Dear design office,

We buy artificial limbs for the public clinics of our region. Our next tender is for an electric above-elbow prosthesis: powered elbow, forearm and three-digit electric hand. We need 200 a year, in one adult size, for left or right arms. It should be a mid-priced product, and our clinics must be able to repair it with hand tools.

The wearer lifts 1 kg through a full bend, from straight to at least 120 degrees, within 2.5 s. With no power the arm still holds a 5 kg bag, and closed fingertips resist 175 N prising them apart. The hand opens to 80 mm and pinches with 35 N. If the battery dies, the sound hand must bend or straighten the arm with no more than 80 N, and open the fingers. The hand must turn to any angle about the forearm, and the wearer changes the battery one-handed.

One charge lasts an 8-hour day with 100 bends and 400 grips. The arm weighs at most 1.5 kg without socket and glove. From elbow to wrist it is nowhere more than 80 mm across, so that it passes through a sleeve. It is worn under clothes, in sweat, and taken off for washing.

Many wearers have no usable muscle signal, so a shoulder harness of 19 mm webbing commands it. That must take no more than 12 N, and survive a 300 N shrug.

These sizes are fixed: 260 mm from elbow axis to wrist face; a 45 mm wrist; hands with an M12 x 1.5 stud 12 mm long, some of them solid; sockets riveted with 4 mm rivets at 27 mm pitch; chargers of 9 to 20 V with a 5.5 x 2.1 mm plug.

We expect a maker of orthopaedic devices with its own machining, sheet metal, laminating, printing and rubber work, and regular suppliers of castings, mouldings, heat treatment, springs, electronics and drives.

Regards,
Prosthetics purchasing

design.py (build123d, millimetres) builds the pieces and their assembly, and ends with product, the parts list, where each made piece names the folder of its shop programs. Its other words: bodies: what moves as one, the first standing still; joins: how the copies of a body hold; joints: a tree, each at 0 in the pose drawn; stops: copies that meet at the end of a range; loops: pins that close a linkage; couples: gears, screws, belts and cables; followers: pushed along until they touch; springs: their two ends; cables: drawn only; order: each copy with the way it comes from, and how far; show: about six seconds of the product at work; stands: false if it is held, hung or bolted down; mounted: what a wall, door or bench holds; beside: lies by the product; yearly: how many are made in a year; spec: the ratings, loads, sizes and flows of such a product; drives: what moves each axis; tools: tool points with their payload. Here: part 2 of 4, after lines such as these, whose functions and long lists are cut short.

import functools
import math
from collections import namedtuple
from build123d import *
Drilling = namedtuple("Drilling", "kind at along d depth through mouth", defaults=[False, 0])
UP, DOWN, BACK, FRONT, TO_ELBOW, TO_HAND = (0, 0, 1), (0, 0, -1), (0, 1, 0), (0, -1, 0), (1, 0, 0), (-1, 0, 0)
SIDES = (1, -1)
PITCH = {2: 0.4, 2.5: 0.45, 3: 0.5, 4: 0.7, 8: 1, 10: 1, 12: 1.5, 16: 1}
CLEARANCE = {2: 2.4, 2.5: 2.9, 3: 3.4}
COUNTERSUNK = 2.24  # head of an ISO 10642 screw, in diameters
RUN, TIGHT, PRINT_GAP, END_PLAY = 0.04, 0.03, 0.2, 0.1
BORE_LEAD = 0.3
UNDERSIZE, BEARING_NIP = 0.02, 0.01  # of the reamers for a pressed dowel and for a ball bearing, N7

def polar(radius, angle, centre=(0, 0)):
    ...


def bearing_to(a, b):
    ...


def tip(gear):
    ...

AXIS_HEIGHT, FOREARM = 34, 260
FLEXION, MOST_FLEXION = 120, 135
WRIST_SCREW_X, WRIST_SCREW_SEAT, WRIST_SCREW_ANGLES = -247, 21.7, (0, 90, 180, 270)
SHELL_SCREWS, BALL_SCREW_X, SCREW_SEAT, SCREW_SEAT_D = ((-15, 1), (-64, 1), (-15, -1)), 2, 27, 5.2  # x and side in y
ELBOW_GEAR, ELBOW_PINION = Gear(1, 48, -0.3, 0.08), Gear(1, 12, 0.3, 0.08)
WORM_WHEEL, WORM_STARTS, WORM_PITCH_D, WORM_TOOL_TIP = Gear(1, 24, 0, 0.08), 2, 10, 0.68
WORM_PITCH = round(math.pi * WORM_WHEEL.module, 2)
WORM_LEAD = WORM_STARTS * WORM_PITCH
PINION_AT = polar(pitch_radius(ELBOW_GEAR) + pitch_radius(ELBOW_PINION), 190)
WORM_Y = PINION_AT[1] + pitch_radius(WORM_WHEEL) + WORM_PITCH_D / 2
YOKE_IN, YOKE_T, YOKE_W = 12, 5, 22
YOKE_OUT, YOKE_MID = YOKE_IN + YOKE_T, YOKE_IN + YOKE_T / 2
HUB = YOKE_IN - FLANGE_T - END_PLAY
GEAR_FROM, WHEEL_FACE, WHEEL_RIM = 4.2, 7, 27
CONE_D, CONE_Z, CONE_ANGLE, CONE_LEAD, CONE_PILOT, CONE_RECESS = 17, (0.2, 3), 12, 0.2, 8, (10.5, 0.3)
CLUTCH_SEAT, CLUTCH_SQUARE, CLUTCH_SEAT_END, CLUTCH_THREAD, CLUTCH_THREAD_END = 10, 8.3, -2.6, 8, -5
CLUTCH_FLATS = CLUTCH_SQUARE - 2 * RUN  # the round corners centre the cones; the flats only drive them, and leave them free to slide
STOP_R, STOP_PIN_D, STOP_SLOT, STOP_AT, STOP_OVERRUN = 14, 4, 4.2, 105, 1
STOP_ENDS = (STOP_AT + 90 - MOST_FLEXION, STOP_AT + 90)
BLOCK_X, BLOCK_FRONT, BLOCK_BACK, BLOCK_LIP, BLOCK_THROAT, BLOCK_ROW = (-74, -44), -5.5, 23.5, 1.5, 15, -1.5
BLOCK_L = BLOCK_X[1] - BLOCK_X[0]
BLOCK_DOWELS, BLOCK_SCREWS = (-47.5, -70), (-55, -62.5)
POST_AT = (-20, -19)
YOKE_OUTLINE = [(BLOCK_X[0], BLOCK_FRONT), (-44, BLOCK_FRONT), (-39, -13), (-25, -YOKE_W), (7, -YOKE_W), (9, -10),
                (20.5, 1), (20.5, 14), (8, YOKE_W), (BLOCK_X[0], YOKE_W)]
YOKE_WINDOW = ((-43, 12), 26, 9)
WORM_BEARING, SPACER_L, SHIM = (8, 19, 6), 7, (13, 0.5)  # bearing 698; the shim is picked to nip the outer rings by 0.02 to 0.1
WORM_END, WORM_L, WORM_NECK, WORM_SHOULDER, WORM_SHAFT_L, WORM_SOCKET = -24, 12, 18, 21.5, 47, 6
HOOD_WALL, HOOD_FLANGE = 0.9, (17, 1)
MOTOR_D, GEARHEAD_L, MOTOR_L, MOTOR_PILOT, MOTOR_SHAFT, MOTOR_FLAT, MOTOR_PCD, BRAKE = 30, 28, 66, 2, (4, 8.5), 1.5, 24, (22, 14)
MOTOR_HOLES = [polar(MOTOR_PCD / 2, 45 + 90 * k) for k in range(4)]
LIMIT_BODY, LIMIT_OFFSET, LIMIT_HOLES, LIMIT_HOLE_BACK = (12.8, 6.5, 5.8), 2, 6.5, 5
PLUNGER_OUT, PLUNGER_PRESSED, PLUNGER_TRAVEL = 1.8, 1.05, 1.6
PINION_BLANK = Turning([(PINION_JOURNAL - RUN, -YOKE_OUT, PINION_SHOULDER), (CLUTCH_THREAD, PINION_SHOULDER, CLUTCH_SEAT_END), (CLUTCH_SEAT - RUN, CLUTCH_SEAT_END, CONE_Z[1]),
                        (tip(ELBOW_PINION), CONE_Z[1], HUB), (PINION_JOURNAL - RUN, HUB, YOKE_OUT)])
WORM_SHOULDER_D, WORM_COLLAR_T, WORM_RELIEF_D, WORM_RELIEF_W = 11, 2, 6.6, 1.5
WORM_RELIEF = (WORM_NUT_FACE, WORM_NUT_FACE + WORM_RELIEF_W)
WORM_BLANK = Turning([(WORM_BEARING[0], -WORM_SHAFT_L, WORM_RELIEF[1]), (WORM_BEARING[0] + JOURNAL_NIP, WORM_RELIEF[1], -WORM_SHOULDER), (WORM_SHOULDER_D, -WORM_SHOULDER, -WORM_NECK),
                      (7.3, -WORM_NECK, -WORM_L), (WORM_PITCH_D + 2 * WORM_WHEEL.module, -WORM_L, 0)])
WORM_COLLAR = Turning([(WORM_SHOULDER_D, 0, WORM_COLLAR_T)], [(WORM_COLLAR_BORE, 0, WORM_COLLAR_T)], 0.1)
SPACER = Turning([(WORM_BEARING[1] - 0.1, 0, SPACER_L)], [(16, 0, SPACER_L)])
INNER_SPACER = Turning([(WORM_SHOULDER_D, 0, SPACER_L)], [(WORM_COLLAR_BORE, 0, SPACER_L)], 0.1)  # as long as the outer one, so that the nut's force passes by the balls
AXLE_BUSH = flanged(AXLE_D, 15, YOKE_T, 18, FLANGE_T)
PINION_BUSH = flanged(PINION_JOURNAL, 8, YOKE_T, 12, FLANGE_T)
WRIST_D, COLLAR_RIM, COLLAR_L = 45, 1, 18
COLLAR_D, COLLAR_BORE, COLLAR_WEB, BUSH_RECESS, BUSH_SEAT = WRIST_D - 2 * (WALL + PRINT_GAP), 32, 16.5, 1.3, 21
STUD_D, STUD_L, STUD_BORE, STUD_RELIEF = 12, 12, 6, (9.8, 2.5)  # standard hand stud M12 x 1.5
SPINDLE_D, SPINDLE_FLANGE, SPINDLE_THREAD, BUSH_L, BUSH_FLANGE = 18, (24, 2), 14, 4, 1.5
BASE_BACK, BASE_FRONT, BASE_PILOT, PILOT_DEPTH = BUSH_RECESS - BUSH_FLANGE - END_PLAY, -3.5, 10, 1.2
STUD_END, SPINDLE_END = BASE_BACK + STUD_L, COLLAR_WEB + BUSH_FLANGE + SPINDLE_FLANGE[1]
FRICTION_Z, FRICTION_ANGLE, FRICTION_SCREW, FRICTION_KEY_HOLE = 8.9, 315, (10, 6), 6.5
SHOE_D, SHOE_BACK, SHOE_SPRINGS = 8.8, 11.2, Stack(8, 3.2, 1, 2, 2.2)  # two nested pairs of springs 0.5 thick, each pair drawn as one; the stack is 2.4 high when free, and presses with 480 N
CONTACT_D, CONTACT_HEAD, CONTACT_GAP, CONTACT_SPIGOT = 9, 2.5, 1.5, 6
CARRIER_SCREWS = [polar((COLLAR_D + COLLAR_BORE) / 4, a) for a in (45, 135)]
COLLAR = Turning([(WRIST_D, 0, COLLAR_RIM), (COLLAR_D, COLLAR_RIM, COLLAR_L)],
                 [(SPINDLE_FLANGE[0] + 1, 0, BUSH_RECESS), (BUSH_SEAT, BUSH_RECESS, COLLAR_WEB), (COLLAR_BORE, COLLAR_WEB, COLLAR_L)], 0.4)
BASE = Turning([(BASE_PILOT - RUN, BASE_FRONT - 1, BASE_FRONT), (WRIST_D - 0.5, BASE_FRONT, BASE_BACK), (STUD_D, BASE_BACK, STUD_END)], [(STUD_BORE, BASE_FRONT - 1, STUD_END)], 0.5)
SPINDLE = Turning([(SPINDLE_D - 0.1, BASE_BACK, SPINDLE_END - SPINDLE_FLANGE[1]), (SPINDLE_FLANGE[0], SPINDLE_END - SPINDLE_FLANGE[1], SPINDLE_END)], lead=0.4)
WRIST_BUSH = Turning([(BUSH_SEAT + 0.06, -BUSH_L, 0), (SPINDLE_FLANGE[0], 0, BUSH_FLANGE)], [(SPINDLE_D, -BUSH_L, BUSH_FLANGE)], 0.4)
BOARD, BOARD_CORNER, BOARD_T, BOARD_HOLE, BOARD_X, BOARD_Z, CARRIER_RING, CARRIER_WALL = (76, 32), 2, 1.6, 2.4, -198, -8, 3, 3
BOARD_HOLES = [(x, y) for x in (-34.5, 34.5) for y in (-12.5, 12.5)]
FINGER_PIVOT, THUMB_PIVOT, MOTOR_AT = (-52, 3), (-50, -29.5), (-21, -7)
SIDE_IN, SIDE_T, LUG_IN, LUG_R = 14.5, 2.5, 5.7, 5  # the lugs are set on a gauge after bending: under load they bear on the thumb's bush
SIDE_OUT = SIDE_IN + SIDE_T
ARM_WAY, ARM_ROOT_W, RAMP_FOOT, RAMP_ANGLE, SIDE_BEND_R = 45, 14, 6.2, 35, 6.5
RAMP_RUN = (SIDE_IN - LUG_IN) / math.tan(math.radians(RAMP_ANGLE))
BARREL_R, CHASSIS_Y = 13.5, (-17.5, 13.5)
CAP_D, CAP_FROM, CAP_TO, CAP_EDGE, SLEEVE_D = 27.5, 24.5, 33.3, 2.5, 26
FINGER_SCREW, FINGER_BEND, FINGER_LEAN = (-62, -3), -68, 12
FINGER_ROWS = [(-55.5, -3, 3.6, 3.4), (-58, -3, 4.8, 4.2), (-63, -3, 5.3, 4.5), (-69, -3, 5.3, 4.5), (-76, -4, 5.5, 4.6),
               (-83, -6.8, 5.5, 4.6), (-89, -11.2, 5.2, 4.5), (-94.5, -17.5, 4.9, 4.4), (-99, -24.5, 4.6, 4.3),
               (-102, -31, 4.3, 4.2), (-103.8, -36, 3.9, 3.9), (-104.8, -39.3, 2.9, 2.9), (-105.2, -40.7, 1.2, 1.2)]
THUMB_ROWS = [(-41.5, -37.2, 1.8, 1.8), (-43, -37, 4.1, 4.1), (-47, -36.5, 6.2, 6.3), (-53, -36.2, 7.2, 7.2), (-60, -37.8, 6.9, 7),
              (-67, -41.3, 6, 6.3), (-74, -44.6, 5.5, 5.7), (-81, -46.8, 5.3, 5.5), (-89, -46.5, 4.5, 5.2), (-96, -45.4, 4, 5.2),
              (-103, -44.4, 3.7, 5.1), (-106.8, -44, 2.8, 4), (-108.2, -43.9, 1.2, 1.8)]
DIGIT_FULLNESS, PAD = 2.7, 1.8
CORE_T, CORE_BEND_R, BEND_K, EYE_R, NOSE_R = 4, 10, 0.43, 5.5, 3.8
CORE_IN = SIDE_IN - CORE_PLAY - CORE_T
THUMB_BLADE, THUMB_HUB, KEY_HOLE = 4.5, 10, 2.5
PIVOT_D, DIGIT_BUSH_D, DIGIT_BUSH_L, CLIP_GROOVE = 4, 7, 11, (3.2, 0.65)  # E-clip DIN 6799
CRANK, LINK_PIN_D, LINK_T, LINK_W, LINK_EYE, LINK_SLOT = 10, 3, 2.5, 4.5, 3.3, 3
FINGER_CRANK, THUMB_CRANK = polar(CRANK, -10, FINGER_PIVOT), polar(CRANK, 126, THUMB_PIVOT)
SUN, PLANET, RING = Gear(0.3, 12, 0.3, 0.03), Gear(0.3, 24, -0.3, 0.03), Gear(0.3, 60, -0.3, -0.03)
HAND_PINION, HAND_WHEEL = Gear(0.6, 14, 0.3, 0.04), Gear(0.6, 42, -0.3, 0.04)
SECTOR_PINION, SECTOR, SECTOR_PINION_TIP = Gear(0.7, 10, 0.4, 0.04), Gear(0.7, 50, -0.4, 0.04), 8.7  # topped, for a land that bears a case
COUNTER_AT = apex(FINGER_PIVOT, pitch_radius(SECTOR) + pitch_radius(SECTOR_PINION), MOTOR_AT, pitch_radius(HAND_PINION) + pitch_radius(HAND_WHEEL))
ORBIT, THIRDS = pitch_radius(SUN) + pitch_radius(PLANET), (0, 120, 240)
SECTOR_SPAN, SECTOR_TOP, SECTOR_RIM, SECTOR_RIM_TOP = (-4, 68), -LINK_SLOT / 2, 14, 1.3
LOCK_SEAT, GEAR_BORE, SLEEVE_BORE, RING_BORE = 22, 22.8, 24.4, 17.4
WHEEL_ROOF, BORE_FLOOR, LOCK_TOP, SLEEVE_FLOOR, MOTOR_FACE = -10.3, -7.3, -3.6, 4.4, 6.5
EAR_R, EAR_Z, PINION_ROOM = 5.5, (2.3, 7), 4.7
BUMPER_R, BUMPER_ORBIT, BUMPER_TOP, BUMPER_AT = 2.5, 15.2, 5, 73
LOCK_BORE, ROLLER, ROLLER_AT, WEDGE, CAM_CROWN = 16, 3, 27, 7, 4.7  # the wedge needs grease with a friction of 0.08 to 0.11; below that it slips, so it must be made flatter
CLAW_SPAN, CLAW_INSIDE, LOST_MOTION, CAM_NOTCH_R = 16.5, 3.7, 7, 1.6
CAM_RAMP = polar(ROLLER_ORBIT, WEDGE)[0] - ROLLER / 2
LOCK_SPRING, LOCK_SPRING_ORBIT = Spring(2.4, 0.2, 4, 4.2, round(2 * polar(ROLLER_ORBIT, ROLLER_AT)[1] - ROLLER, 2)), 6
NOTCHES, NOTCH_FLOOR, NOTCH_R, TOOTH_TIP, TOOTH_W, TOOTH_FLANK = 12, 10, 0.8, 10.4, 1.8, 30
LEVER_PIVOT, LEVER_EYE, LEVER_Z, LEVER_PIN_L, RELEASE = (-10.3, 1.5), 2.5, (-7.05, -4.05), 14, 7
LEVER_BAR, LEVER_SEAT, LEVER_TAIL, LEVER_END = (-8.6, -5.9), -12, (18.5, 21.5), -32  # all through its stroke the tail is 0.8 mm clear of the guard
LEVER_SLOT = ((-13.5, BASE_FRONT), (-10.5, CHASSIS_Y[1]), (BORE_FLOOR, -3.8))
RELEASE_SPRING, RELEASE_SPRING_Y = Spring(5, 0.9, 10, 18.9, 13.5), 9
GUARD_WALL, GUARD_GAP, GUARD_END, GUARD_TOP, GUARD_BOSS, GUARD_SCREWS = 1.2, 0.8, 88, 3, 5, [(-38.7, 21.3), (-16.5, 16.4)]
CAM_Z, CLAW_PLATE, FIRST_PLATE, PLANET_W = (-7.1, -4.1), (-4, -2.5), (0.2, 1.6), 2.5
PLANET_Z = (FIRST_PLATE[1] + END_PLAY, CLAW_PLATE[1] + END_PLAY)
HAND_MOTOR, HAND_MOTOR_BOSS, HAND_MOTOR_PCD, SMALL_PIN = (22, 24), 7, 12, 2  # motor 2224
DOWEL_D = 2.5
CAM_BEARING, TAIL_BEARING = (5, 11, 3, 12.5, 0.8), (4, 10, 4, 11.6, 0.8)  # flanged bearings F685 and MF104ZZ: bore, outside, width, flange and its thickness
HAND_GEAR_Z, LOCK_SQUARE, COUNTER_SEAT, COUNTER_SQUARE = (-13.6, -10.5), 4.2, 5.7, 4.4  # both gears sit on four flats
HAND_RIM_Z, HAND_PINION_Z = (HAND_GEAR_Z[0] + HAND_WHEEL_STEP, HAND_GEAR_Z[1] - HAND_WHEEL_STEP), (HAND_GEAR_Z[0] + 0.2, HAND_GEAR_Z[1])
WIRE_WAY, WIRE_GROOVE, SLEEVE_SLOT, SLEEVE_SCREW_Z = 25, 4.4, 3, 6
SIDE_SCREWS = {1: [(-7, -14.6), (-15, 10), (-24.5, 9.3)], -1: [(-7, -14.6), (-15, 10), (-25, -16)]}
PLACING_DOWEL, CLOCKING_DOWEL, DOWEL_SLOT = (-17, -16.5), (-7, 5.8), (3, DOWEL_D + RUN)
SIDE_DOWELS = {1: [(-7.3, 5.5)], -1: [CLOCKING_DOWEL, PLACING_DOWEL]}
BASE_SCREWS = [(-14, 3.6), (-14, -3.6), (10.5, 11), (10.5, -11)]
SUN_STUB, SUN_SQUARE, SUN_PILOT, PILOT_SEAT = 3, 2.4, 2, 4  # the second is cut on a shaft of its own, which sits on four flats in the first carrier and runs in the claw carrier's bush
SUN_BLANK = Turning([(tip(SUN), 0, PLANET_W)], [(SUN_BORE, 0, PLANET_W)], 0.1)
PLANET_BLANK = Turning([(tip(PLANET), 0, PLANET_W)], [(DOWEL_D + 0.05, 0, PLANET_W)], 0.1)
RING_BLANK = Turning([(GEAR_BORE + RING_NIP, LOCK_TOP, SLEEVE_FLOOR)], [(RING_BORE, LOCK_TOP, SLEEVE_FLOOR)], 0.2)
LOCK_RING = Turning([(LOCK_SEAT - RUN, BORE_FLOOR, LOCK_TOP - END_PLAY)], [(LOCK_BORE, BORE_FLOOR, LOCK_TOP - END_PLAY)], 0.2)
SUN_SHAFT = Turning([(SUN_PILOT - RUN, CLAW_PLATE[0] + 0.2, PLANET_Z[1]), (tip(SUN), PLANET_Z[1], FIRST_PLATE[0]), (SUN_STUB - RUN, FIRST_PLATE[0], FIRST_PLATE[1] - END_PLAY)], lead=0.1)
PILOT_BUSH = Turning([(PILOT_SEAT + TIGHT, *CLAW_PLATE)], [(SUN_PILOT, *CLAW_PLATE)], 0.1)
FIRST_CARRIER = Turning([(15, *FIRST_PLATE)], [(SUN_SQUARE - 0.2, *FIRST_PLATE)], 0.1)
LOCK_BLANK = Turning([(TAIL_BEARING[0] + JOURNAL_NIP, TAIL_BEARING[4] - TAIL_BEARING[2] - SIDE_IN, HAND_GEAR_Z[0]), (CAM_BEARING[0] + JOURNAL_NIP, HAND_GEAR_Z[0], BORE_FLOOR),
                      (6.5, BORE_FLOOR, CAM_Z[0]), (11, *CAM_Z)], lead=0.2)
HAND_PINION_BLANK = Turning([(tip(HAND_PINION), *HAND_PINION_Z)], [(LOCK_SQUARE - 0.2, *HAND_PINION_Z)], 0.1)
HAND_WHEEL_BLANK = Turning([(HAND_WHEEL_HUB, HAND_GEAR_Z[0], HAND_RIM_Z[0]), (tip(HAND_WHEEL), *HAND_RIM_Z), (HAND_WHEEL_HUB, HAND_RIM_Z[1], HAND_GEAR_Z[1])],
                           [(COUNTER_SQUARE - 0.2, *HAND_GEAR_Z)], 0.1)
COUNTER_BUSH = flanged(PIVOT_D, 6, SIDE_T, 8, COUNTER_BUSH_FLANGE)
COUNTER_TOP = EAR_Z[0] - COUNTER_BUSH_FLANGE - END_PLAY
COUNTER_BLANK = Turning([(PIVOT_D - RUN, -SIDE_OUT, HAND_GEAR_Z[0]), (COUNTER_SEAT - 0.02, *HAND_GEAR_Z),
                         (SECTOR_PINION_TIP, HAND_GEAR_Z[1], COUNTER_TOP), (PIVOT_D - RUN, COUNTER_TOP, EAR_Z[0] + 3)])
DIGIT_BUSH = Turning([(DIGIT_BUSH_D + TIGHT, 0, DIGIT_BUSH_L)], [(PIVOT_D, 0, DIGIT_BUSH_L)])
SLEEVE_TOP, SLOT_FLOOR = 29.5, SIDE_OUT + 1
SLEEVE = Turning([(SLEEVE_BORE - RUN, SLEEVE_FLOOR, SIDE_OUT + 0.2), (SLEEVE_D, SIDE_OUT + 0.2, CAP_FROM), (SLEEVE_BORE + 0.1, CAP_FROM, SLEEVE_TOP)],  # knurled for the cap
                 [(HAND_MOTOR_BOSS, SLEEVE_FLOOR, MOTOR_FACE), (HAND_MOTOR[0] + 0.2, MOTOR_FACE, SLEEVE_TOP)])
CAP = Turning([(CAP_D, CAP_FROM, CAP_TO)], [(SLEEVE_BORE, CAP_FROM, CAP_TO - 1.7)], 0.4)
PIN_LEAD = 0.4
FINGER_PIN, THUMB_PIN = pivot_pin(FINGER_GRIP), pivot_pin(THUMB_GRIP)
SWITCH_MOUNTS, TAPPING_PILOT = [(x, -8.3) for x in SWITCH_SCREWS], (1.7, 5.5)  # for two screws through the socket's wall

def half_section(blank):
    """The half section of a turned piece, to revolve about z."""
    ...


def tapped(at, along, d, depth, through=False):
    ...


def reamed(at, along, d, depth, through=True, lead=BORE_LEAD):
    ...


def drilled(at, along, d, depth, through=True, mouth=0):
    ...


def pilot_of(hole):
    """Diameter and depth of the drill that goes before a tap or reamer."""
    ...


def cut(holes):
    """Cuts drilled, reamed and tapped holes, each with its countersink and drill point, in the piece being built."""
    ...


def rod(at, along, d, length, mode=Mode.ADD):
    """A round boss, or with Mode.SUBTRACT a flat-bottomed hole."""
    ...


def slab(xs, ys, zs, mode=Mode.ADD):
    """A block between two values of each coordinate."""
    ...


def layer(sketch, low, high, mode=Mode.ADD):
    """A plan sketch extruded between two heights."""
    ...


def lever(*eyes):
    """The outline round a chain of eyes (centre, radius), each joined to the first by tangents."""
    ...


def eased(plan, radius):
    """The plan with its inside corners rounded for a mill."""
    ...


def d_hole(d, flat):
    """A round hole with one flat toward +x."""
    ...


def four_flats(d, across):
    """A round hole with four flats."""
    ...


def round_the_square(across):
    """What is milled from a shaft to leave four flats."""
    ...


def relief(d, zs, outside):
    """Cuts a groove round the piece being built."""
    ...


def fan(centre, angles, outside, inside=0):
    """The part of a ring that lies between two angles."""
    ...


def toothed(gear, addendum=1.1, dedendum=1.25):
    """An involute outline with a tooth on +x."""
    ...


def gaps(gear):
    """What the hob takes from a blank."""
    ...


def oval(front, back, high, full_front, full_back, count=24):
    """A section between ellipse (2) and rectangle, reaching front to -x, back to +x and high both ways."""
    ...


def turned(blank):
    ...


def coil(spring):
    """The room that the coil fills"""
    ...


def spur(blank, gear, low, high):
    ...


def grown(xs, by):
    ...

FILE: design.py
def make_elbow_pinion():
    with BuildPart() as pinion:
        add(spur(PINION_BLANK, ELBOW_PINION, CONE_Z[1], HUB))
        layer(round_the_square(CLUTCH_FLATS), CLUTCH_SEAT_END, CONE_Z[1], Mode.SUBTRACT)
    return pinion.part


def cone_radius(z):
    """Of the clutch's cones, at a height over the worm wheel's middle."""
    return CONE_D / 2 - (CONE_Z[1] - z) * math.tan(math.radians(CONE_ANGLE))


def cone_contour():
    low, high = CONE_Z
    return [(cone_radius(low) - CONE_LEAD, low), (cone_radius(low + CONE_LEAD), low + CONE_LEAD), (cone_radius(high - CONE_LEAD), high - CONE_LEAD), (CONE_D / 2 - CONE_LEAD, high)]


def cone_hole():
    return four_flats(CLUTCH_SEAT, CLUTCH_SQUARE)


def make_clutch_cone():
    with BuildPart() as cone:
        with BuildSketch(Plane.XZ):
            Polygon((0, CONE_Z[0]), *cone_contour(), (0, CONE_Z[1]), align=None)
        revolve(axis=Axis.Z)
        layer(cone_hole(), *CONE_Z, Mode.SUBTRACT)
        rod((0, 0, CONE_Z[1]), DOWN, *CONE_RECESS, Mode.SUBTRACT)  # clears the radius at the shaft's shoulder
    return cone.part


WORM_ROOT = WORM_PITCH_D - 2.5 * WORM_WHEEL.module
WORM_PILOT = drilled((0, 0, -WORM_SHAFT_L), UP, 2 * MOTOR_FLAT, WORM_SOCKET + 2, through=False)


def worm_socket():
    """The gearhead's shaft floats in it, and takes no thrust."""
    return d_hole(MOTOR_SHAFT[0] + 0.05, MOTOR_FLAT + 0.03)


def make_worm():
    deep = 2.4 * WORM_WHEEL.module
    low, high = WORM_TOOL_TIP / 2, WORM_TOOL_TIP / 2 + deep * math.tan(math.radians(20))
    with BuildSketch(Plane.XZ) as groove:
        Polygon((WORM_ROOT / 2, -low), (WORM_ROOT / 2 + deep, -high), (WORM_ROOT / 2 + deep, high), (WORM_ROOT / 2, low), align=None)
    turn = Solid.sweep(groove.sketch.face(), Wire([Edge.make_helix(WORM_LEAD, WORM_LEAD, WORM_ROOT / 2)]), is_frenet=True)
    with BuildPart() as worm:
        add(turned(WORM_BLANK).rotate(Axis.Z, 100))
        for k in range(-5, 1):
            add(turn.moved(Pos(0, 0, k * WORM_PITCH)), mode=Mode.SUBTRACT)
        relief(WORM_RELIEF_D, WORM_RELIEF, WORM_PITCH_D)
        cut([WORM_PILOT])
        layer(worm_socket(), -WORM_SHAFT_L, WORM_SOCKET - WORM_SHAFT_L, Mode.SUBTRACT)
    return worm.part


def make_worm_hood():
    """It keeps the grease on the worm, and is drawn in its place."""
    outside, start, end = BLOCK_THROAT - PRINT_GAP, BLOCK_X[1] - BLOCK_LIP + 0.3, WORM_END + 0.5
    with BuildPart() as hood:
        rod((start, WORM_Y, 0), TO_ELBOW, outside, end + HOOD_WALL - start)
        rod((BLOCK_X[1], WORM_Y, 0), TO_ELBOW, *HOOD_FLANGE)
        rod((start, WORM_Y, 0), TO_ELBOW, outside - 2 * HOOD_WALL, end - start, Mode.SUBTRACT)
        rod((*PINION_AT, -WHEEL_FACE / 2 - 0.5), UP, WHEEL_RIM + 1, WHEEL_FACE + 1, Mode.SUBTRACT)
        rod((0, 0, -WHEEL_FACE / 2 - 0.5), UP, tip(ELBOW_GEAR) + 1, YOKE_OUT, Mode.SUBTRACT)
    return hood.part


def limit_place(end):
    """A limit switch at one end of the stop pin's way: +y is where its plunger points, +x lies outward."""
    way = 1 if end else -1
    reach = STOP_PIN_D / 2 - PLUNGER_PRESSED + PLUNGER_OUT
    return Rot(0, 0, STOP_ENDS[end]) * Pos(STOP_R, way * reach, -YOKE_IN + LIMIT_BODY[2] / 2) * Rot(180 * end, 0, 0)


LIMIT_SCREWS = [tuple((limit_place(end) * Pos(LIMIT_OFFSET + side * LIMIT_HOLES / 2, -LIMIT_HOLE_BACK)).position)[:2] for end in (0, 1) for side in SIDES]
YOKE_HOLES = [reamed((0, 0, YOKE_T), DOWN, 15, YOKE_T), reamed((*PINION_AT, YOKE_T), DOWN, 8, YOKE_T),
              *(reamed((x, BLOCK_ROW, YOKE_T), DOWN, 3, YOKE_T) for x in BLOCK_DOWELS),
              *(drilled((*at, YOKE_T), DOWN, CLEARANCE[3], YOKE_T) for at in [POST_AT, *((x, BLOCK_ROW) for x in BLOCK_SCREWS)]),
              *(tapped((*at, YOKE_T), DOWN, 2, YOKE_T, True) for at in LIMIT_SCREWS),
              *(tapped((x, side * YOKE_W, YOKE_T / 2), (0, -side, 0), 2.5, 6) for x, side in SHELL_SCREWS),
              tapped((BALL_SCREW_X, -YOKE_W, YOKE_T / 2), BACK, 2.5, 6), tapped((BALL_SCREW_X, YOKE_W, YOKE_T / 2), FRONT, 2.5, 6.5, True)]


def make_yoke_plate():
    with BuildPart() as plate:
        with BuildSketch() as plan:
            Polygon(*YOKE_OUTLINE, align=None)
            fillet(plan.vertices().filter_by(lambda v: v.X > BLOCK_X[0]), 4)
            fillet(plan.vertices().group_by(Axis.X)[0], 1)
            with BuildLine(mode=Mode.PRIVATE) as way:
                CenterArc((0, 0), STOP_R, STOP_ENDS[0] - STOP_OVERRUN, MOST_FLEXION + 2 * STOP_OVERRUN)
            SlotArc(way.line.edge(), STOP_SLOT, mode=Mode.SUBTRACT)
            with Locations(YOKE_WINDOW[0]):
                SlotOverall(*YOKE_WINDOW[1:], mode=Mode.SUBTRACT)
        extrude(amount=YOKE_T)
        cut(YOKE_HOLES)
    return plate.part


# The block is drawn in its place: x along the worm
BLOCK_HOLES = [*(drilled((BLOCK_X[0], WORM_Y + y, z), TO_ELBOW, CLEARANCE[3], BLOCK_L) for y, z in MOTOR_HOLES),
               *(reamed((x, BLOCK_ROW, YOKE_IN), DOWN, 3 - UNDERSIZE, 2 * YOKE_IN) for x in BLOCK_DOWELS),
               *(tapped((x, BLOCK_ROW, up * YOKE_IN), (0, 0, -up), 3, 6.5) for x in BLOCK_SCREWS for up in SIDES)]


def make_worm_block():
    with BuildPart() as block:
        slab(BLOCK_X, (BLOCK_FRONT, BLOCK_BACK), (-YOKE_IN, YOKE_IN))
        cut([Drilling("bore", (BLOCK_X[0], WORM_Y, 0), TO_ELBOW, WORM_BEARING[1], BLOCK_L - BLOCK_LIP, True, WORM_BEARING[1] + 2 * BORE_LEAD)])
        rod((BLOCK_X[0], WORM_Y, 0), TO_ELBOW, BLOCK_THROAT, BLOCK_L, Mode.SUBTRACT)
        cut(BLOCK_HOLES)
    return block.part


def make_worm_collar():
    return turned(WORM_COLLAR)


def make_bearing_spacer():
    return turned(SPACER)


def make_inner_spacer():
    return turned(INNER_SPACER)


def make_axle_bush():
    return turned(AXLE_BUSH)


def make_pinion_bush():
    return turned(PINION_BUSH)


# ================================================================ Wrist; z runs toward the elbow, y is up
COLLAR_HOLES = [*(tapped((*at, COLLAR_L), DOWN, 2, 4) for at in CARRIER_SCREWS),
                *(Drilling("tap", (*polar(COLLAR_D / 2, a), FOREARM + WRIST_SCREW_X), (*polar(-1, a), 0), 2.5, 4.5) for a in WRIST_SCREW_ANGLES),
                drilled((*polar(COLLAR_D / 2, FRICTION_ANGLE), FRICTION_Z), (*polar(-1, FRICTION_ANGLE), 0), FRICTION_SCREW[0] - PITCH[FRICTION_SCREW[0]], COLLAR_D / 2 - SPINDLE_D / 2),
                Drilling("tap", (*polar(COLLAR_D / 2, FRICTION_ANGLE), FRICTION_Z), (*polar(-1, FRICTION_ANGLE), 0), FRICTION_SCREW[0], 8)]
SPINDLE_HOLE = Drilling("tap", (0, 0, BASE_BACK), UP, STUD_D, SPINDLE_THREAD, False, STUD_D + 0.6)
BASE_HOLES = [drilled((*at, BASE_BACK), DOWN, CLEARANCE[3], BASE_BACK - BASE_FRONT, mouth=3 * COUNTERSUNK + 0.2) for at in BASE_SCREWS]


def make_wrist_collar():
    with BuildPart() as collar:
        revolve(half_section(COLLAR), Axis.Z)
        cut(COLLAR_HOLES)
    return collar.part


def make_hand_base():
    with BuildPart() as base:
        revolve(half_section(BASE), Axis.Z)
        relief(STUD_RELIEF[0], (BASE_BACK, BASE_BACK + STUD_RELIEF[1]), STUD_D + 1)
        cut(BASE_HOLES)
    return base.part


def make_wrist_bush():
    return turned(WRIST_BUSH)


def make_wrist_spindle():
    with BuildPart() as spindle:
        revolve(half_section(SPINDLE), Axis.Z)
        cut([SPINDLE_HOLE, drilled((0, 0, SPINDLE_END), DOWN, pilot_of(SPINDLE_HOLE)[0], SPINDLE_END - BASE_BACK - 1)])
    return spindle.part


def make_friction_shoe():
    """Its z points out from the wrist's axis, which is its x."""
    with BuildPart() as shoe:
        rod((0, 0, 0), UP, SHOE_D, SHOE_BACK)
        rod((0, 0, SHOE_BACK), UP, SHOE_SPRINGS.inside - PRINT_GAP, SHOE_SPRINGS.count * SHOE_SPRINGS.thick - END_PLAY)  # guides the disc springs
        slab(grown((0, 0), (COLLAR_WEB - BUSH_RECESS) / 2 - BUSH_L - PRINT_GAP), (-SHOE_D, SHOE_D), (0, COLLAR_D), Mode.INTERSECT)  # two flats key it between the bushes
        rod((-SHOE_D, 0, 0), TO_ELBOW, SPINDLE.outside[0][0], 2 * SHOE_D, Mode.SUBTRACT)
    return shoe.part


def make_board_carrier():
    start, end, outer, wall = COLLAR_L - FOREARM, BOARD_X + BOARD[0] / 2, COLLAR_D - PRINT_GAP, SPINDLE_END + 0.5 - FOREARM
    with BuildPart() as carrier:
        rod((start, 0, 0), TO_ELBOW, outer, end - start)
        rod((start, 0, 0), TO_ELBOW, outer - 3.2, end - start, Mode.SUBTRACT)
        slab((start, end), (-outer, outer), (BOARD_Z - 1, outer), Mode.SUBTRACT)
        for x, y in BOARD_HOLES:
            rod((BOARD_X + x, y, BOARD_Z), DOWN, 5.4, 12)
        rod((start, 0, 0), TO_ELBOW, outer, end - start, Mode.INTERSECT)
        rod((start, 0, 0), TO_ELBOW, outer, CARRIER_RING)
        rod((start, 0, 0), TO_HAND, COLLAR_BORE - PRINT_GAP, 1.5)
        rod((wall, 0, 0), TO_ELBOW, COLLAR_BORE - 3, CARRIER_WALL)
        rod((start - 1.5, 0, 0), TO_ELBOW, COLLAR_BORE - 6, wall - start + 1.5, Mode.SUBTRACT)
        rod((wall, 0, 0), TO_ELBOW, CONTACT_SPIGOT + PRINT_GAP, CARRIER_WALL, Mode.SUBTRACT)  # for the wrist's plug
        with BuildSketch(Plane.XY.offset(-outer)):
            with Locations((BOARD_X, 0)):
                SlotOverall(BOARD[0] - 14, 16)
        extrude(amount=outer, mode=Mode.SUBTRACT)
        for x, y in BOARD_HOLES:
            rod((BOARD_X + x, y, BOARD_Z), DOWN, *TAPPING_PILOT, Mode.SUBTRACT)
        for at in CARRIER_SCREWS:
            rod((start, *at), TO_ELBOW, 2.2, CARRIER_RING, Mode.SUBTRACT)
    return carrier.part


def bare_board(size, holes, radius):
    with BuildPart() as board:
        with BuildSketch():
            RectangleRounded(*size, radius)
            with Locations(holes):
                Circle(BOARD_HOLE / 2, mode=Mode.SUBTRACT)
        extrude(amount=BOARD_T)
    return board.part


def make_controller_board():
    return bare_board(BOARD, BOARD_HOLES, BOARD_CORNER)


# ================================================================ Hand; frame and digits are drawn in their places
CHASSIS_HOLES = [*(tapped((*at, up * SIDE_IN), (0, 0, -up), 2.5, 4.4) for up in SIDES for at in SIDE_SCREWS[up]),
                 *(reamed((*at, up * SIDE_IN), (0, 0, -up), DOWEL_D - UNDERSIZE, 4, through=False, lead=0.2) for up in SIDES for at in SIDE_DOWELS[up]),
                 *(tapped((BASE_FRONT, *at), TO_HAND, 3, 5.7) for at in BASE_SCREWS),
                 reamed((*COUNTER_AT, EAR_Z[1]), DOWN, 6, EAR_Z[1] - EAR_Z[0], lead=0),
                 reamed((*LEVER_PIVOT, -SIDE_IN), UP, DOWEL_D - UNDERSIZE, LEVER_PIN_L, through=False, lead=0.2),
                 Drilling("tap", (MOTOR_AT[0] + 1.3, CHASSIS_Y[1], SLEEVE_SCREW_Z), FRONT, 3, 9, True)]
CHASSIS_BORES = [(SLEEVE_BORE, SLEEVE_FLOOR), (GEAR_BORE, LOCK_TOP), (LOCK_SEAT, BORE_FLOOR), (CAM_BEARING[3] + 0.3, BORE_FLOOR - CAM_BEARING[4]), (CAM_BEARING[1] - BEARING_NIP, WHEEL_ROOF)]
RELEASE_SPRING_AT, RELEASE_SPRING_ROOM = (LEVER_SEAT - RELEASE_SPRING.fitted_length, RELEASE_SPRING_Y, sum(LEVER_Z) / 2), RELEASE_SPRING.outer + 0.3


def chassis_plan(ear=False):
    back, front = CHASSIS_Y[1], CHASSIS_Y[0]
    with BuildSketch() as plan:
        Polygon((BASE_FRONT, front), (BASE_FRONT, back), (-25, back), (-28, 10), (-28, front + 5), (MOTOR_AT[0], front), align=None)
        with Locations(MOTOR_AT):
            Circle(BARREL_R)
        fillet(plan.vertices().sort_by_distance((MOTOR_AT[0] + BARREL_R / 2, front, 0))[0], EAR_R)
        if ear:
            add(lever((COUNTER_AT, EAR_R), ((-24, back - EAR_R), EAR_R)))
    return eased(plan.sketch, EAR_R if ear else 3.5)


def pinion_room():
    return lever((COUNTER_AT, PINION_ROOM))


def wheel_room():
    with BuildSketch() as plan:
        with Locations(COUNTER_AT):
            Circle(tip(HAND_WHEEL) / 2 + 0.7)
        add(lever((MOTOR_AT, TAIL_BEARING[3] / 2 + 0.3), (COUNTER_AT, 10)))
    return plan.sketch


def lever_slot():
    """It is open to the wrist and to the back of the hand."""
    (floor, _), (end, back), (low, high) = LEVER_SLOT
    with BuildSketch(Plane.YZ.offset(floor)) as plan:
        SlotCenterPoint((back, (low + high) / 2), (end + (high - low) / 2, (low + high) / 2), high - low)
    return plan.sketch


def make_hand_chassis():
    with BuildPart() as chassis:
        layer(chassis_plan(), -SIDE_IN, SIDE_IN)
        layer(chassis_plan(ear=True), *EAR_Z)
        layer(pinion_room(), -SIDE_IN, EAR_Z[0], Mode.SUBTRACT)
        layer(wheel_room(), -SIDE_IN, WHEEL_ROOF, Mode.SUBTRACT)
        for k, (d, floor) in enumerate(CHASSIS_BORES):
            cut([Drilling("bore", (*MOTOR_AT, SIDE_IN), DOWN, d, SIDE_IN - floor, True, 0 if k else d + 2 * BORE_LEAD)])
        rod((BASE_FRONT, 0, 0), TO_HAND, BASE_PILOT, PILOT_DEPTH, Mode.SUBTRACT)
        with BuildSketch(Plane.YZ.offset(BASE_FRONT)):  # for the motor's wires
            SlotCenterPoint((0, SIDE_IN), (0, 0), WIRE_GROOVE)
        extrude(amount=-WIRE_GROOVE, mode=Mode.SUBTRACT)
        extrude(lever_slot(), BASE_FRONT - LEVER_SLOT[0][0], dir=TO_ELBOW, mode=Mode.SUBTRACT)
        rod(RELEASE_SPRING_AT, TO_ELBOW, RELEASE_SPRING_ROOM, BASE_FRONT - RELEASE_SPRING_AT[0], Mode.SUBTRACT)
        cut(CHASSIS_HOLES)
    return chassis.part


def on_arm(along, across):
    """A point of the thumb's arm, measured from the thumb's pivot."""
    return polar(across, ARM_WAY + 90, polar(along, ARM_WAY, THUMB_PIVOT))


def side_plan_of(up, stretch=0):
    """A frame side from above: the plate, the arm to the fingers and the arm to the thumb, which is longer by stretch in the flat."""
    root = RAMP_FOOT + RAMP_RUN + 2.8
    dorsal = [(-25, CHASSIS_Y[1]), (-35, 5.5)] if up > 0 else [(-11, CHASSIS_Y[1]), (-15.5, 19.5), (-38, 24.2), (-51.5, 23.2)]  # the lower is the guard's floor
    with BuildSketch() as plan:
        Polygon((BASE_FRONT - 0.2, CHASSIS_Y[0]), (BASE_FRONT - 0.2, CHASSIS_Y[1]), *dorsal, polar(LUG_R, 85, FINGER_PIVOT), polar(LUG_R, 245, FINGER_PIVOT),
                on_arm(root + 1, ARM_ROOT_W / 2), on_arm(-stretch, LUG_R), on_arm(-stretch, -LUG_R), on_arm(root, -ARM_ROOT_W / 2), polar(BARREL_R + 1, -92, MOTOR_AT), align=None)
        with Locations(FINGER_PIVOT, on_arm(-stretch, 0)):
            Circle(LUG_R)
        with Locations(MOTOR_AT):
            Circle(BARREL_R + 0.9)
        if up > 0:
            with Locations((BASE_FRONT, 0)):
                RectangleRounded(2 * WIRE_GROOVE - 1.6, WIRE_GROOVE, 1, mode=Mode.SUBTRACT)
    return plan.sketch


def side_holes(up):
    def on(at, z=SIDE_OUT):
        return (*at, up * z), (0, 0, -up)

    own = [reamed(*on(MOTOR_AT), SLEEVE_BORE + 0.1, SIDE_T, lead=0)] if up > 0 else [
        reamed(*on(MOTOR_AT), TAIL_BEARING[1] - BEARING_NIP, SIDE_T), reamed(*on(COUNTER_AT), 6, SIDE_T),
        drilled(*on(LEVER_PIVOT), CLEARANCE[2.5], SIDE_T), *(drilled(*on(at), CLEARANCE[2], SIDE_T) for at in GUARD_SCREWS)]
    return [*own, reamed(*on(FINGER_PIVOT), PIVOT_D, SIDE_T), reamed(*on(THUMB_PIVOT, LUG_IN + SIDE_T), PIVOT_D, SIDE_T),
            reamed(*on(SIDE_DOWELS[up][-1]), DOWEL_D, SIDE_T, lead=0), *(drilled(*on(at), CLEARANCE[2.5], SIDE_T) for at in SIDE_SCREWS[up])]


def dowel_slot():
    with BuildSketch() as plan:
        with Locations(CLOCKING_DOWEL):
            SlotOverall(*DOWEL_SLOT, rotation=bearing_to(CLOCKING_DOWEL, PLACING_DOWEL))
    return plan.sketch


def frame_side(up):
    low, high = LUG_IN + SIDE_T / 2, SIDE_IN + SIDE_T / 2
    along = Plane((*THUMB_PIVOT, 0), x_dir=polar(1, ARM_WAY), z_dir=polar(up, ARM_WAY - 90))
    with BuildPart() as side:
        slab((-70, 0), (-40, 30), (up * SIDE_IN, up * SIDE_OUT))
        with Locations(along):
            Box(2 * (RAMP_FOOT + RAMP_RUN + 2.6), 4 * SIDE_OUT, ARM_ROOT_W + 4, mode=Mode.SUBTRACT)
        with BuildSketch(along):  # the arm to the thumb steps inward
            with BuildLine():
                FilletPolyline((-20, low), (RAMP_FOOT, low), (RAMP_FOOT + RAMP_RUN, high), (30, high), radius=SIDE_BEND_R + SIDE_T / 2)
                offset(amount=SIDE_T / 2)
            make_face()
        extrude(amount=ARM_ROOT_W / 2 + 2, both=True)
        layer(side_plan_of(up), 0, up * 2 * SIDE_OUT, Mode.INTERSECT)
        cut(side_holes(up))
        if up < 0:
            layer(dowel_slot(), -SIDE_OUT, -SIDE_IN, Mode.SUBTRACT)
    return side.part


def make_upper_frame_side():
    return frame_side(1)


def make_lower_frame_side():
    return frame_side(-1)

def make_gear_guard():
    """A hood over the wheel and a wall behind the sector, on the back of the hand"""
    wheel, sector = tip(HAND_WHEEL) / 2 + GUARD_GAP, tip(SECTOR) / 2 + GUARD_GAP
    back = COUNTER_AT[1] + EAR_R + PRINT_GAP
    with BuildSketch() as hood:
        add(lever((COUNTER_AT, wheel + GUARD_WALL), *((at, GUARD_BOSS / 2) for at in GUARD_SCREWS)))
        add(fan(FINGER_PIVOT, (0, GUARD_END), sector + GUARD_WALL))
        with Locations((0, back)):
            Rectangle(200, 100, align=(Align.CENTER, Align.MAX), mode=Mode.SUBTRACT)
    with BuildPart() as guard:
        layer(hood.sketch, -SIDE_IN, WHEEL_ROOF + 2 * GUARD_WALL)
        layer(fan(FINGER_PIVOT, (0, GUARD_END), sector + GUARD_WALL), WHEEL_ROOF, GUARD_TOP)
        slab((FINGER_PIVOT[0], COUNTER_AT[0] + EAR_R), (back, CHASSIS_Y[1] + GUARD_WALL), (WHEEL_ROOF, GUARD_TOP))
        slab((FINGER_PIVOT[0] - 1, 0), (CHASSIS_Y[0], back), (-SIDE_IN, SIDE_IN), Mode.SUBTRACT)
        layer(offset(chassis_plan(ear=True), PRINT_GAP, mode=Mode.PRIVATE), -SIDE_IN, SIDE_IN, Mode.SUBTRACT)
        rod((*COUNTER_AT, -SIDE_IN), UP, 2 * wheel, SIDE_IN + WHEEL_ROOF + PRINT_GAP, Mode.SUBTRACT)
        rod((*FINGER_PIVOT, -SIDE_IN), UP, 2 * sector, 2 * SIDE_IN, Mode.SUBTRACT)
        for at in GUARD_SCREWS:
            rod((*at, -SIDE_IN), UP, *TAPPING_PILOT, Mode.SUBTRACT)
    return guard.part


SLEEVE_HOLES = [drilled((*polar(HAND_MOTOR_PCD / 2, a), SLEEVE_FLOOR), UP, 2.2, MOTOR_FACE - SLEEVE_FLOOR, mouth=2 * COUNTERSUNK + 0.1) for a in THIRDS]


def make_motor_sleeve():
    with BuildPart() as sleeve:
        revolve(half_section(SLEEVE), Axis.Z)
        slab((HAND_MOTOR[0] / 2 - 1, SLEEVE_D), (-SLEEVE_SLOT / 2, SLEEVE_SLOT / 2), (SLOT_FLOOR, SLEEVE_TOP), Mode.SUBTRACT)  # for the wires
        cut(SLEEVE_HOLES)
    return sleeve.part


def make_motor_cap():
    (bore_d, _, roof), = CAP.inside
    with BuildPart() as cap:
        rod((0, 0, CAP_FROM), UP, CAP_D, CAP_TO - CAP_FROM)
        fillet(cap.edges().sort_by(Axis.Z)[-1], CAP_EDGE)
        cut([Drilling("bore", (0, 0, CAP_FROM), UP, bore_d, roof - CAP_FROM, True, bore_d + 2 * CAP.lead)])
    return cap.part


def make_sun_gear():
    return spur(SUN_BLANK, SUN, 0, PLANET_W)


def make_sun_shaft():
    with BuildPart() as shaft:
        add(spur(SUN_SHAFT, SUN, PLANET_Z[1], FIRST_PLATE[0]))
        layer(round_the_square(SUN_SQUARE), *FIRST_PLATE, Mode.SUBTRACT)
    return shaft.part


def make_planet_gear():
    return spur(PLANET_BLANK, PLANET, 0, PLANET_W)


def ring_gaps():
    return toothed(RING, 1.25, 1.1)


def make_ring_gear():
    with BuildPart() as ring:
        revolve(half_section(RING_BLANK), Axis.Z)
        layer(ring_gaps(), LOCK_TOP, SLEEVE_FLOOR, Mode.SUBTRACT)
    return ring.part


FIRST_HOLES = [reamed((*polar(ORBIT, a), FIRST_PLATE[1]), DOWN, DOWEL_D - UNDERSIZE, FIRST_PLATE[1] - FIRST_PLATE[0], lead=0) for a in THIRDS]
CLAW_HOLES = [reamed((0, 0, CLAW_PLATE[0]), UP, PILOT_SEAT, CLAW_PLATE[1] - CLAW_PLATE[0], lead=0),
              *(reamed((*polar(ORBIT, a), CLAW_PLATE[0]), UP, DOWEL_D - UNDERSIZE, CLAW_PLATE[1] - CLAW_PLATE[0], lead=0) for a in THIRDS)]


def first_carrier_hole():
    return four_flats(SUN_STUB, SUN_SQUARE + RUN)


def make_first_carrier():
    with BuildPart() as carrier:
        revolve(half_section(FIRST_CARRIER), Axis.Z)
        layer(first_carrier_hole(), *FIRST_PLATE, Mode.SUBTRACT)
        cut(FIRST_HOLES)
    return carrier.part


def make_claw_carrier():
    rim = LOCK_BORE - 0.2
    with BuildPart() as carrier:
        rod((0, 0, CLAW_PLATE[0]), UP, rim, CLAW_PLATE[1] - CLAW_PLATE[0])
        for a in THIRDS:
            layer(fan((0, 0), grown((a + 60, a + 60), CLAW_SPAN), rim / 2, CLAW_INSIDE), CAM_Z[0], CLAW_PLATE[0])
        cut(CLAW_HOLES)
    return carrier.part


def make_pilot_bush():
    return turned(PILOT_BUSH)


CAM_RAMPS = [a + side * (ROLLER_AT - WEDGE) for a in THIRDS for side in SIDES]  # the ways that they face


def cam_plan(stock=0):
    """Three lobes with a ramp on each side, on which stock is left to grind, and between them the notches for the claws."""
    half = CLAW_SPAN + LOST_MOTION
    with BuildSketch() as notch:
        Polygon((0, 0), polar(LOCK_BORE, -half), polar(LOCK_BORE, half), align=None)
        fillet(notch.vertices().sort_by(Axis.X)[0], CAM_NOTCH_R)
    with BuildSketch() as plan:
        RegularPolygon(CAM_CROWN, 3, major_radius=False, rotation=60)
        for way in CAM_RAMPS[:2]:
            RegularPolygon(CAM_RAMP + stock, 3, major_radius=False, rotation=60 + way, mode=Mode.INTERSECT)
        with PolarLocations(0, 3, 60):
            add(notch.sketch, mode=Mode.SUBTRACT)
    return plan.sketch


def make_lock_shaft():
    with BuildSketch() as round_the_cam:
        Circle(LOCK_BORE / 2)
        add(cam_plan(), mode=Mode.SUBTRACT)
    with BuildPart() as shaft:
        revolve(half_section(LOCK_BLANK), Axis.Z)
        layer(round_the_cam.sketch, BORE_FLOOR, CAM_Z[1], Mode.SUBTRACT)
        layer(round_the_square(LOCK_SQUARE), *HAND_GEAR_Z, Mode.SUBTRACT)
    return shaft.part


def flank_at(radius):
    """Half the width of the lever's tooth, and of the ring's notches, at a distance from the ring's axis."""
    return TOOTH_W / 2 + (radius - TOOTH_TIP) * math.tan(math.radians(TOOTH_FLANK))


def lock_notches():
    with BuildSketch() as notch:
        Polygon(*((r, side * flank_at(r)) for r, side in ((NOTCH_FLOOR, 1), (NOTCH_FLOOR, -1), (NOTCH_FLOOR + 2, -1), (NOTCH_FLOOR + 2, 1))), align=None)
        fillet(notch.vertices().group_by(Axis.X)[0], NOTCH_R)
    with BuildSketch() as plan:
        with PolarLocations(0, NOTCHES):
            add(notch.sketch)
    return plan.sketch


def make_lock_ring():
    with BuildPart() as ring:
        revolve(half_section(LOCK_RING), Axis.Z)
        layer(lock_notches(), BORE_FLOOR, LOCK_TOP, Mode.SUBTRACT)
    return ring.part


LEVER_HOLE = reamed((*LEVER_PIVOT, LEVER_Z[1]), DOWN, DOWEL_D + 0.06, LEVER_Z[1] - LEVER_Z[0], lead=0.2)


def release_plan():
    (x, y), (near, far), (inner, outer) = MOTOR_AT, LEVER_BAR, LEVER_TAIL
    heel = flank_at(near - x)
    with BuildSketch() as plan:
        Polygon((x + TOOTH_TIP, y + TOOTH_W / 2), (x + TOOTH_TIP, y - TOOTH_W / 2), (near, y - heel), (far, y - heel), (far, LEVER_PIVOT[1]), (near, outer), (LEVER_END, outer),
                (LEVER_END, inner), (LEVER_SEAT, inner), (LEVER_SEAT, LEVER_PIVOT[1]), (near, LEVER_PIVOT[1]), (near, y + heel), align=None)
        fillet(plan.vertices().filter_by(lambda v: v.X < LEVER_SEAT - 1 or v.Y > outer - 0.1), 1.2)
        with Locations(LEVER_PIVOT):
            Circle(LEVER_EYE)
    return eased(plan.sketch, 1.6)


def make_release_lever():
    with BuildPart() as release:
        layer(release_plan(), *LEVER_Z)
        cut([LEVER_HOLE])
    return release.part


def make_lock_spring():
    return coil(LOCK_SPRING)


def make_release_spring():
    return coil(RELEASE_SPRING)


def hand_pinion_hole():
    return four_flats(CAM_BEARING[0] + 0.06, LOCK_SQUARE + 0.05)  # with room for what the quench moves, which retaining compound fills


def hand_wheel_hole():
    return four_flats(COUNTER_SEAT + 0.04, COUNTER_SQUARE + 0.05)


def make_hand_pinion():
    with BuildPart() as pinion:
        add(spur(HAND_PINION_BLANK, HAND_PINION, *HAND_PINION_Z))
        layer(hand_pinion_hole(), *HAND_PINION_Z, Mode.SUBTRACT)
    return pinion.part


HAND_WHEEL_HOLES = [drilled((*polar(7.3, 60 * k + 30), HAND_RIM_Z[1]), DOWN, 4, HAND_RIM_Z[1] - HAND_RIM_Z[0]) for k in range(6)]


def make_hand_wheel():
    with BuildPart() as wheel:
        add(spur(HAND_WHEEL_BLANK, HAND_WHEEL, *HAND_RIM_Z))
        layer(hand_wheel_hole(), *HAND_GEAR_Z, Mode.SUBTRACT)
        cut(HAND_WHEEL_HOLES)
    return wheel.part


def make_countershaft():
    with BuildPart() as shaft:
        add(spur(COUNTER_BLANK, SECTOR_PINION, HAND_GEAR_Z[1], COUNTER_TOP))
        layer(round_the_square(COUNTER_SQUARE), *HAND_GEAR_Z, Mode.SUBTRACT)
    return shaft.part


def make_countershaft_bush():
    return turned(COUNTER_BUSH)


def knuckle():
    """The hub and nose that sector, carrier and fingers share."""
    return lever((FINGER_PIVOT, EYE_R), (FINGER_SCREW, NOSE_R))


SECTOR_HOLES = [reamed((*FINGER_PIVOT, SECTOR_TOP), DOWN, DIGIT_BUSH_D, SECTOR_TOP + CORE_IN), reamed((*FINGER_CRANK, SECTOR_TOP), DOWN, LINK_PIN_D - UNDERSIZE, SECTOR_TOP + CORE_IN),
                drilled((*FINGER_SCREW, SECTOR_TOP), DOWN, 3.2, SECTOR_TOP + CORE_IN),
                drilled((*polar(9.5, 40, FINGER_PIVOT), SECTOR_TOP), DOWN, 5, SECTOR_TOP + CORE_IN)]


def sector_plan():
    with BuildSketch() as plan:
        add(fan(FINGER_PIVOT, SECTOR_SPAN, tip(SECTOR) / 2))
        add(lever((FINGER_PIVOT, EYE_R), (FINGER_SCREW, NOSE_R), (FINGER_CRANK, LINK_EYE), (polar(12, SECTOR_SPAN[1] - 8, FINGER_PIVOT), 3)))
    return eased(plan.sketch, 2.2)


def make_finger_sector():
    with BuildPart() as sector:
        layer(sector_plan(), -CORE_IN, SECTOR_RIM_TOP)
        rod((*FINGER_PIVOT, SECTOR_TOP), UP, 2 * SECTOR_RIM, SECTOR_RIM_TOP - SECTOR_TOP, Mode.SUBTRACT)
        slab((FINGER_PIVOT[0] - 2 * SECTOR_RIM, FINGER_PIVOT[0]), (-SECTOR_RIM, SECTOR_RIM), (SECTOR_TOP, SECTOR_RIM_TOP), Mode.SUBTRACT)
        layer(gaps(SECTOR).moved(Pos(*FINGER_PIVOT)), -CORE_IN, SECTOR_RIM_TOP, Mode.SUBTRACT)
        cut(SECTOR_HOLES)
    return sector.part


KNUCKLE_HOLES = [reamed((*FINGER_PIVOT, CORE_IN), DOWN, DIGIT_BUSH_D, CORE_IN - SECTOR_TOP), reamed((*FINGER_CRANK, CORE_IN), DOWN, LINK_PIN_D - UNDERSIZE, CORE_IN + SECTOR_TOP),
                 tapped((*FINGER_SCREW, CORE_IN), DOWN, 3, CORE_IN - SECTOR_TOP, True)]


def make_finger_carrier():
    eyes = (FINGER_PIVOT, EYE_R), (FINGER_SCREW, NOSE_R), (FINGER_CRANK, LINK_EYE)
    with BuildPart() as carrier:
        layer(knuckle(), SECTOR_TOP, CORE_IN)
        layer(lever(*eyes), -SECTOR_TOP, CORE_IN)
        layer(eased(lever(*eyes, (polar(BUMPER_ORBIT, BUMPER_AT, FINGER_PIVOT), BUMPER_R)), 3.5), -SECTOR_TOP, BUMPER_TOP)  # stops the open hand
        cut(KNUCKLE_HOLES)
    return carrier.part


def headings(rows):
    return [bearing_to(rows[max(k - 1, 0)], rows[min(k + 1, len(rows) - 1)]) for k in range(len(rows))]


def digit(rows, height):
    """A digit's outer body; height gives z of its middle at each x."""
    return Solid.make_loft([(Plane((x, y, height(x)), x_dir=polar(1, way + 90), z_dir=polar(1, way)) * oval(wide, wide, high, DIGIT_FULLNESS, DIGIT_FULLNESS, 16)).outer_wire()
                            for (x, y, wide, high), way in zip(rows, headings(rows))])


def blade(rows, first, last, start=None):
    """The plan of a digit's core: its rows from first to last, less the pad all round."""
    edges = [[polar(side * (wide - PAD), way + 90, (x, y)) for (x, y, wide, _), way in list(zip(rows, headings(rows)))[first:last + 1]] for side in SIDES]
    if start:
        edges = [[point, *edge] for point, edge in zip(start, edges)]
    with BuildSketch() as plan:
        with BuildLine():
            for edge in edges:
                Spline(*edge)
            ThreePointArc(edges[0][-1], polar(rows[last][2] - PAD, headings(rows)[last], rows[last]), edges[1][-1])
            Line(edges[0][0], edges[1][0])
        make_face()
    return plan.sketch


CORE_W = 2 * (FINGER_ROWS[3][2] - PAD)
CORE_ALLOWANCE = math.radians(FINGER_LEAN) * (CORE_BEND_R + BEND_K * CORE_T)
CORE_SETBACK = (CORE_BEND_R + CORE_T / 2) * math.tan(math.radians(FINGER_LEAN / 2))


def finger_height(x):
    return CORE_IN + CORE_T / 2 - max(FINGER_BEND - CORE_SETBACK - x, 0) * math.tan(math.radians(FINGER_LEAN))


def finger_root():
    with BuildSketch() as plan:
        add(knuckle())
        with Locations((FINGER_BEND, FINGER_SCREW[1])):
            Rectangle(FINGER_SCREW[0] - FINGER_BEND, CORE_W, align=(Align.MIN, Align.CENTER))
    return plan.sketch


def finger_blade():
    """The part of the core beyond the bend, lying flat with its root on the bend's start."""
    stretch = 1 / math.cos(math.radians(FINGER_LEAN))
    rows = [(FINGER_BEND + (x - FINGER_BEND + 2 * CORE_SETBACK) * stretch, *rest) for x, *rest in FINGER_ROWS]
    return blade(rows, 4, len(rows) - 3, [(FINGER_BEND, FINGER_SCREW[1] - side * CORE_W / 2) for side in SIDES])


def core_holes(up):
    top, down = CORE_IN + CORE_T, (0, 0, -up)
    lean = (math.sin(math.radians(FINGER_LEAN)), 0, -up * math.cos(math.radians(FINGER_LEAN)))
    return [reamed((*FINGER_PIVOT, up * top), down, DIGIT_BUSH_D, CORE_T), drilled((*FINGER_SCREW, up * top), down, 3.2, CORE_T),
            *(drilled(tuple(Vector(x, y, up * finger_height(x)) - Vector(lean) * CORE_T * 0.6), lean, KEY_HOLE, 1.2 * CORE_T) for x, y, *_ in FINGER_ROWS[5:9])]


@functools.cache
def finger_core(up):
    hinge = Axis((FINGER_BEND, 0, CORE_IN - CORE_BEND_R), FRONT)
    with BuildPart() as core:
        layer(finger_root(), CORE_IN, CORE_IN + CORE_T)
        revolve(core.faces().sort_by(Axis.X)[0], hinge, FINGER_LEAN)
        add(Solid.extrude(finger_blade().face().moved(Pos(0, 0, CORE_IN)), (0, 0, CORE_T)).rotate(hinge, FINGER_LEAN))
        cut(core_holes(1))
        if up < 0:
            mirror(about=Plane.XY, mode=Mode.REPLACE)
    return core.part


@functools.cache
def finger_cover(up):
    with BuildPart() as cover:
        add(digit(FINGER_ROWS, finger_height))
        slab((FINGER_BEND + 1.5, 0), (-20, 20), (0, CORE_IN), Mode.SUBTRACT)
        rod((*FINGER_PIVOT, 0), UP, 2 * (EYE_R + 0.7), 2 * SIDE_OUT, Mode.SUBTRACT)
        rod((*FINGER_SCREW, 0), UP, 6.2, 2 * SIDE_OUT, Mode.SUBTRACT)
        add(finger_core(1), mode=Mode.SUBTRACT)
        add(cover.solids().sort_by(SortBy.VOLUME)[-1], mode=Mode.REPLACE)
        if up < 0:
            mirror(about=Plane.XY, mode=Mode.REPLACE)
    return cover.part


def make_index_core():
    return finger_core(1)


def make_middle_core():
    return finger_core(-1)


def make_index_cover():
    return finger_cover(1)


def make_middle_cover():
    return finger_cover(-1)


THUMB_HOLES = [reamed((*THUMB_PIVOT, THUMB_HUB / 2), DOWN, DIGIT_BUSH_D, THUMB_HUB), reamed((*THUMB_CRANK, THUMB_HUB / 2), DOWN, LINK_PIN_D - UNDERSIZE, THUMB_HUB),
               *(drilled((x, y, THUMB_BLADE / 2), DOWN, KEY_HOLE, THUMB_BLADE) for x, y, *_ in THUMB_ROWS[5:9])]
THUMB_SLOT_FLOOR = EYE_R - 0.3


def thumb_hub():
    return lever((THUMB_PIVOT, EYE_R), (THUMB_CRANK, LINK_EYE))


@functools.cache
def make_thumb_core():
    hub = thumb_hub()
    with BuildSketch() as plan:
        add(hub)
        add(blade(THUMB_ROWS, 3, len(THUMB_ROWS) - 3, [polar(EYE_R - 1, 10, THUMB_PIVOT), polar(1, 240, THUMB_PIVOT)]))
        fillet([plan.vertices().sort_by_distance((*polar(EYE_R, a, THUMB_PIVOT), 0))[0] for a in (195, -40)], 2.2)
    with BuildPart() as core:
        layer(hub, -THUMB_HUB / 2, THUMB_HUB / 2)
        layer(plan.sketch, -THUMB_BLADE / 2, THUMB_BLADE / 2)
        with Locations(Location((*THUMB_PIVOT, 0), bearing_to(THUMB_PIVOT, THUMB_CRANK)) * Pos(THUMB_SLOT_FLOOR, 0)):  # the fork for the link
            Box(CRANK, 2 * EYE_R, LINK_SLOT, align=(Align.MIN, Align.CENTER, Align.CENTER), mode=Mode.SUBTRACT)
        cut(THUMB_HOLES)
    return core.part


def make_thumb_cover():
    with BuildPart() as cover:
        add(digit(THUMB_ROWS, lambda x: 0))
        for up in SIDES:
            rod((*THUMB_PIVOT, up * THUMB_HUB / 2), (0, 0, up), 2 * (LUG_R + 1.3), THUMB_HUB, Mode.SUBTRACT)
        rod((*THUMB_PIVOT, -THUMB_HUB), UP, DIGIT_BUSH_D + 1, 2 * THUMB_HUB, Mode.SUBTRACT)
        add(make_thumb_core(), mode=Mode.SUBTRACT)
    return cover.part


LINK_L = math.dist(FINGER_CRANK, THUMB_CRANK)
LINK_HOLES = [reamed((x, 0, LINK_T), DOWN, LINK_PIN_D + 0.05, LINK_T, lead=0.2) for x in (0, LINK_L)]


def link_plan():
    with BuildSketch() as plan:
        with Locations((LINK_L / 2, 0)):
            Rectangle(LINK_L, LINK_W)
        with Locations((0, 0), (LINK_L, 0)):
            Circle(LINK_EYE)
    return plan.sketch


def make_thumb_link():
    with BuildPart() as link:
        layer(link_plan(), 0, LINK_T)
        cut(LINK_HOLES)
    return link.part


def make_digit_bush():
    return turned(DIGIT_BUSH)


def pin_with_lead(blank):
    with BuildPart() as pin:
        revolve(half_section(blank), Axis.Z)
        rims = pin.edges().filter_by(GeomType.CIRCLE).sort_by(Axis.Z)
        chamfer([rims[0], rims[-1]], PIN_LEAD)
    return pin.part


def make_finger_pin():
    return pin_with_lead(FINGER_PIN)


def make_thumb_pin():
    return pin_with_lead(THUMB_PIN)
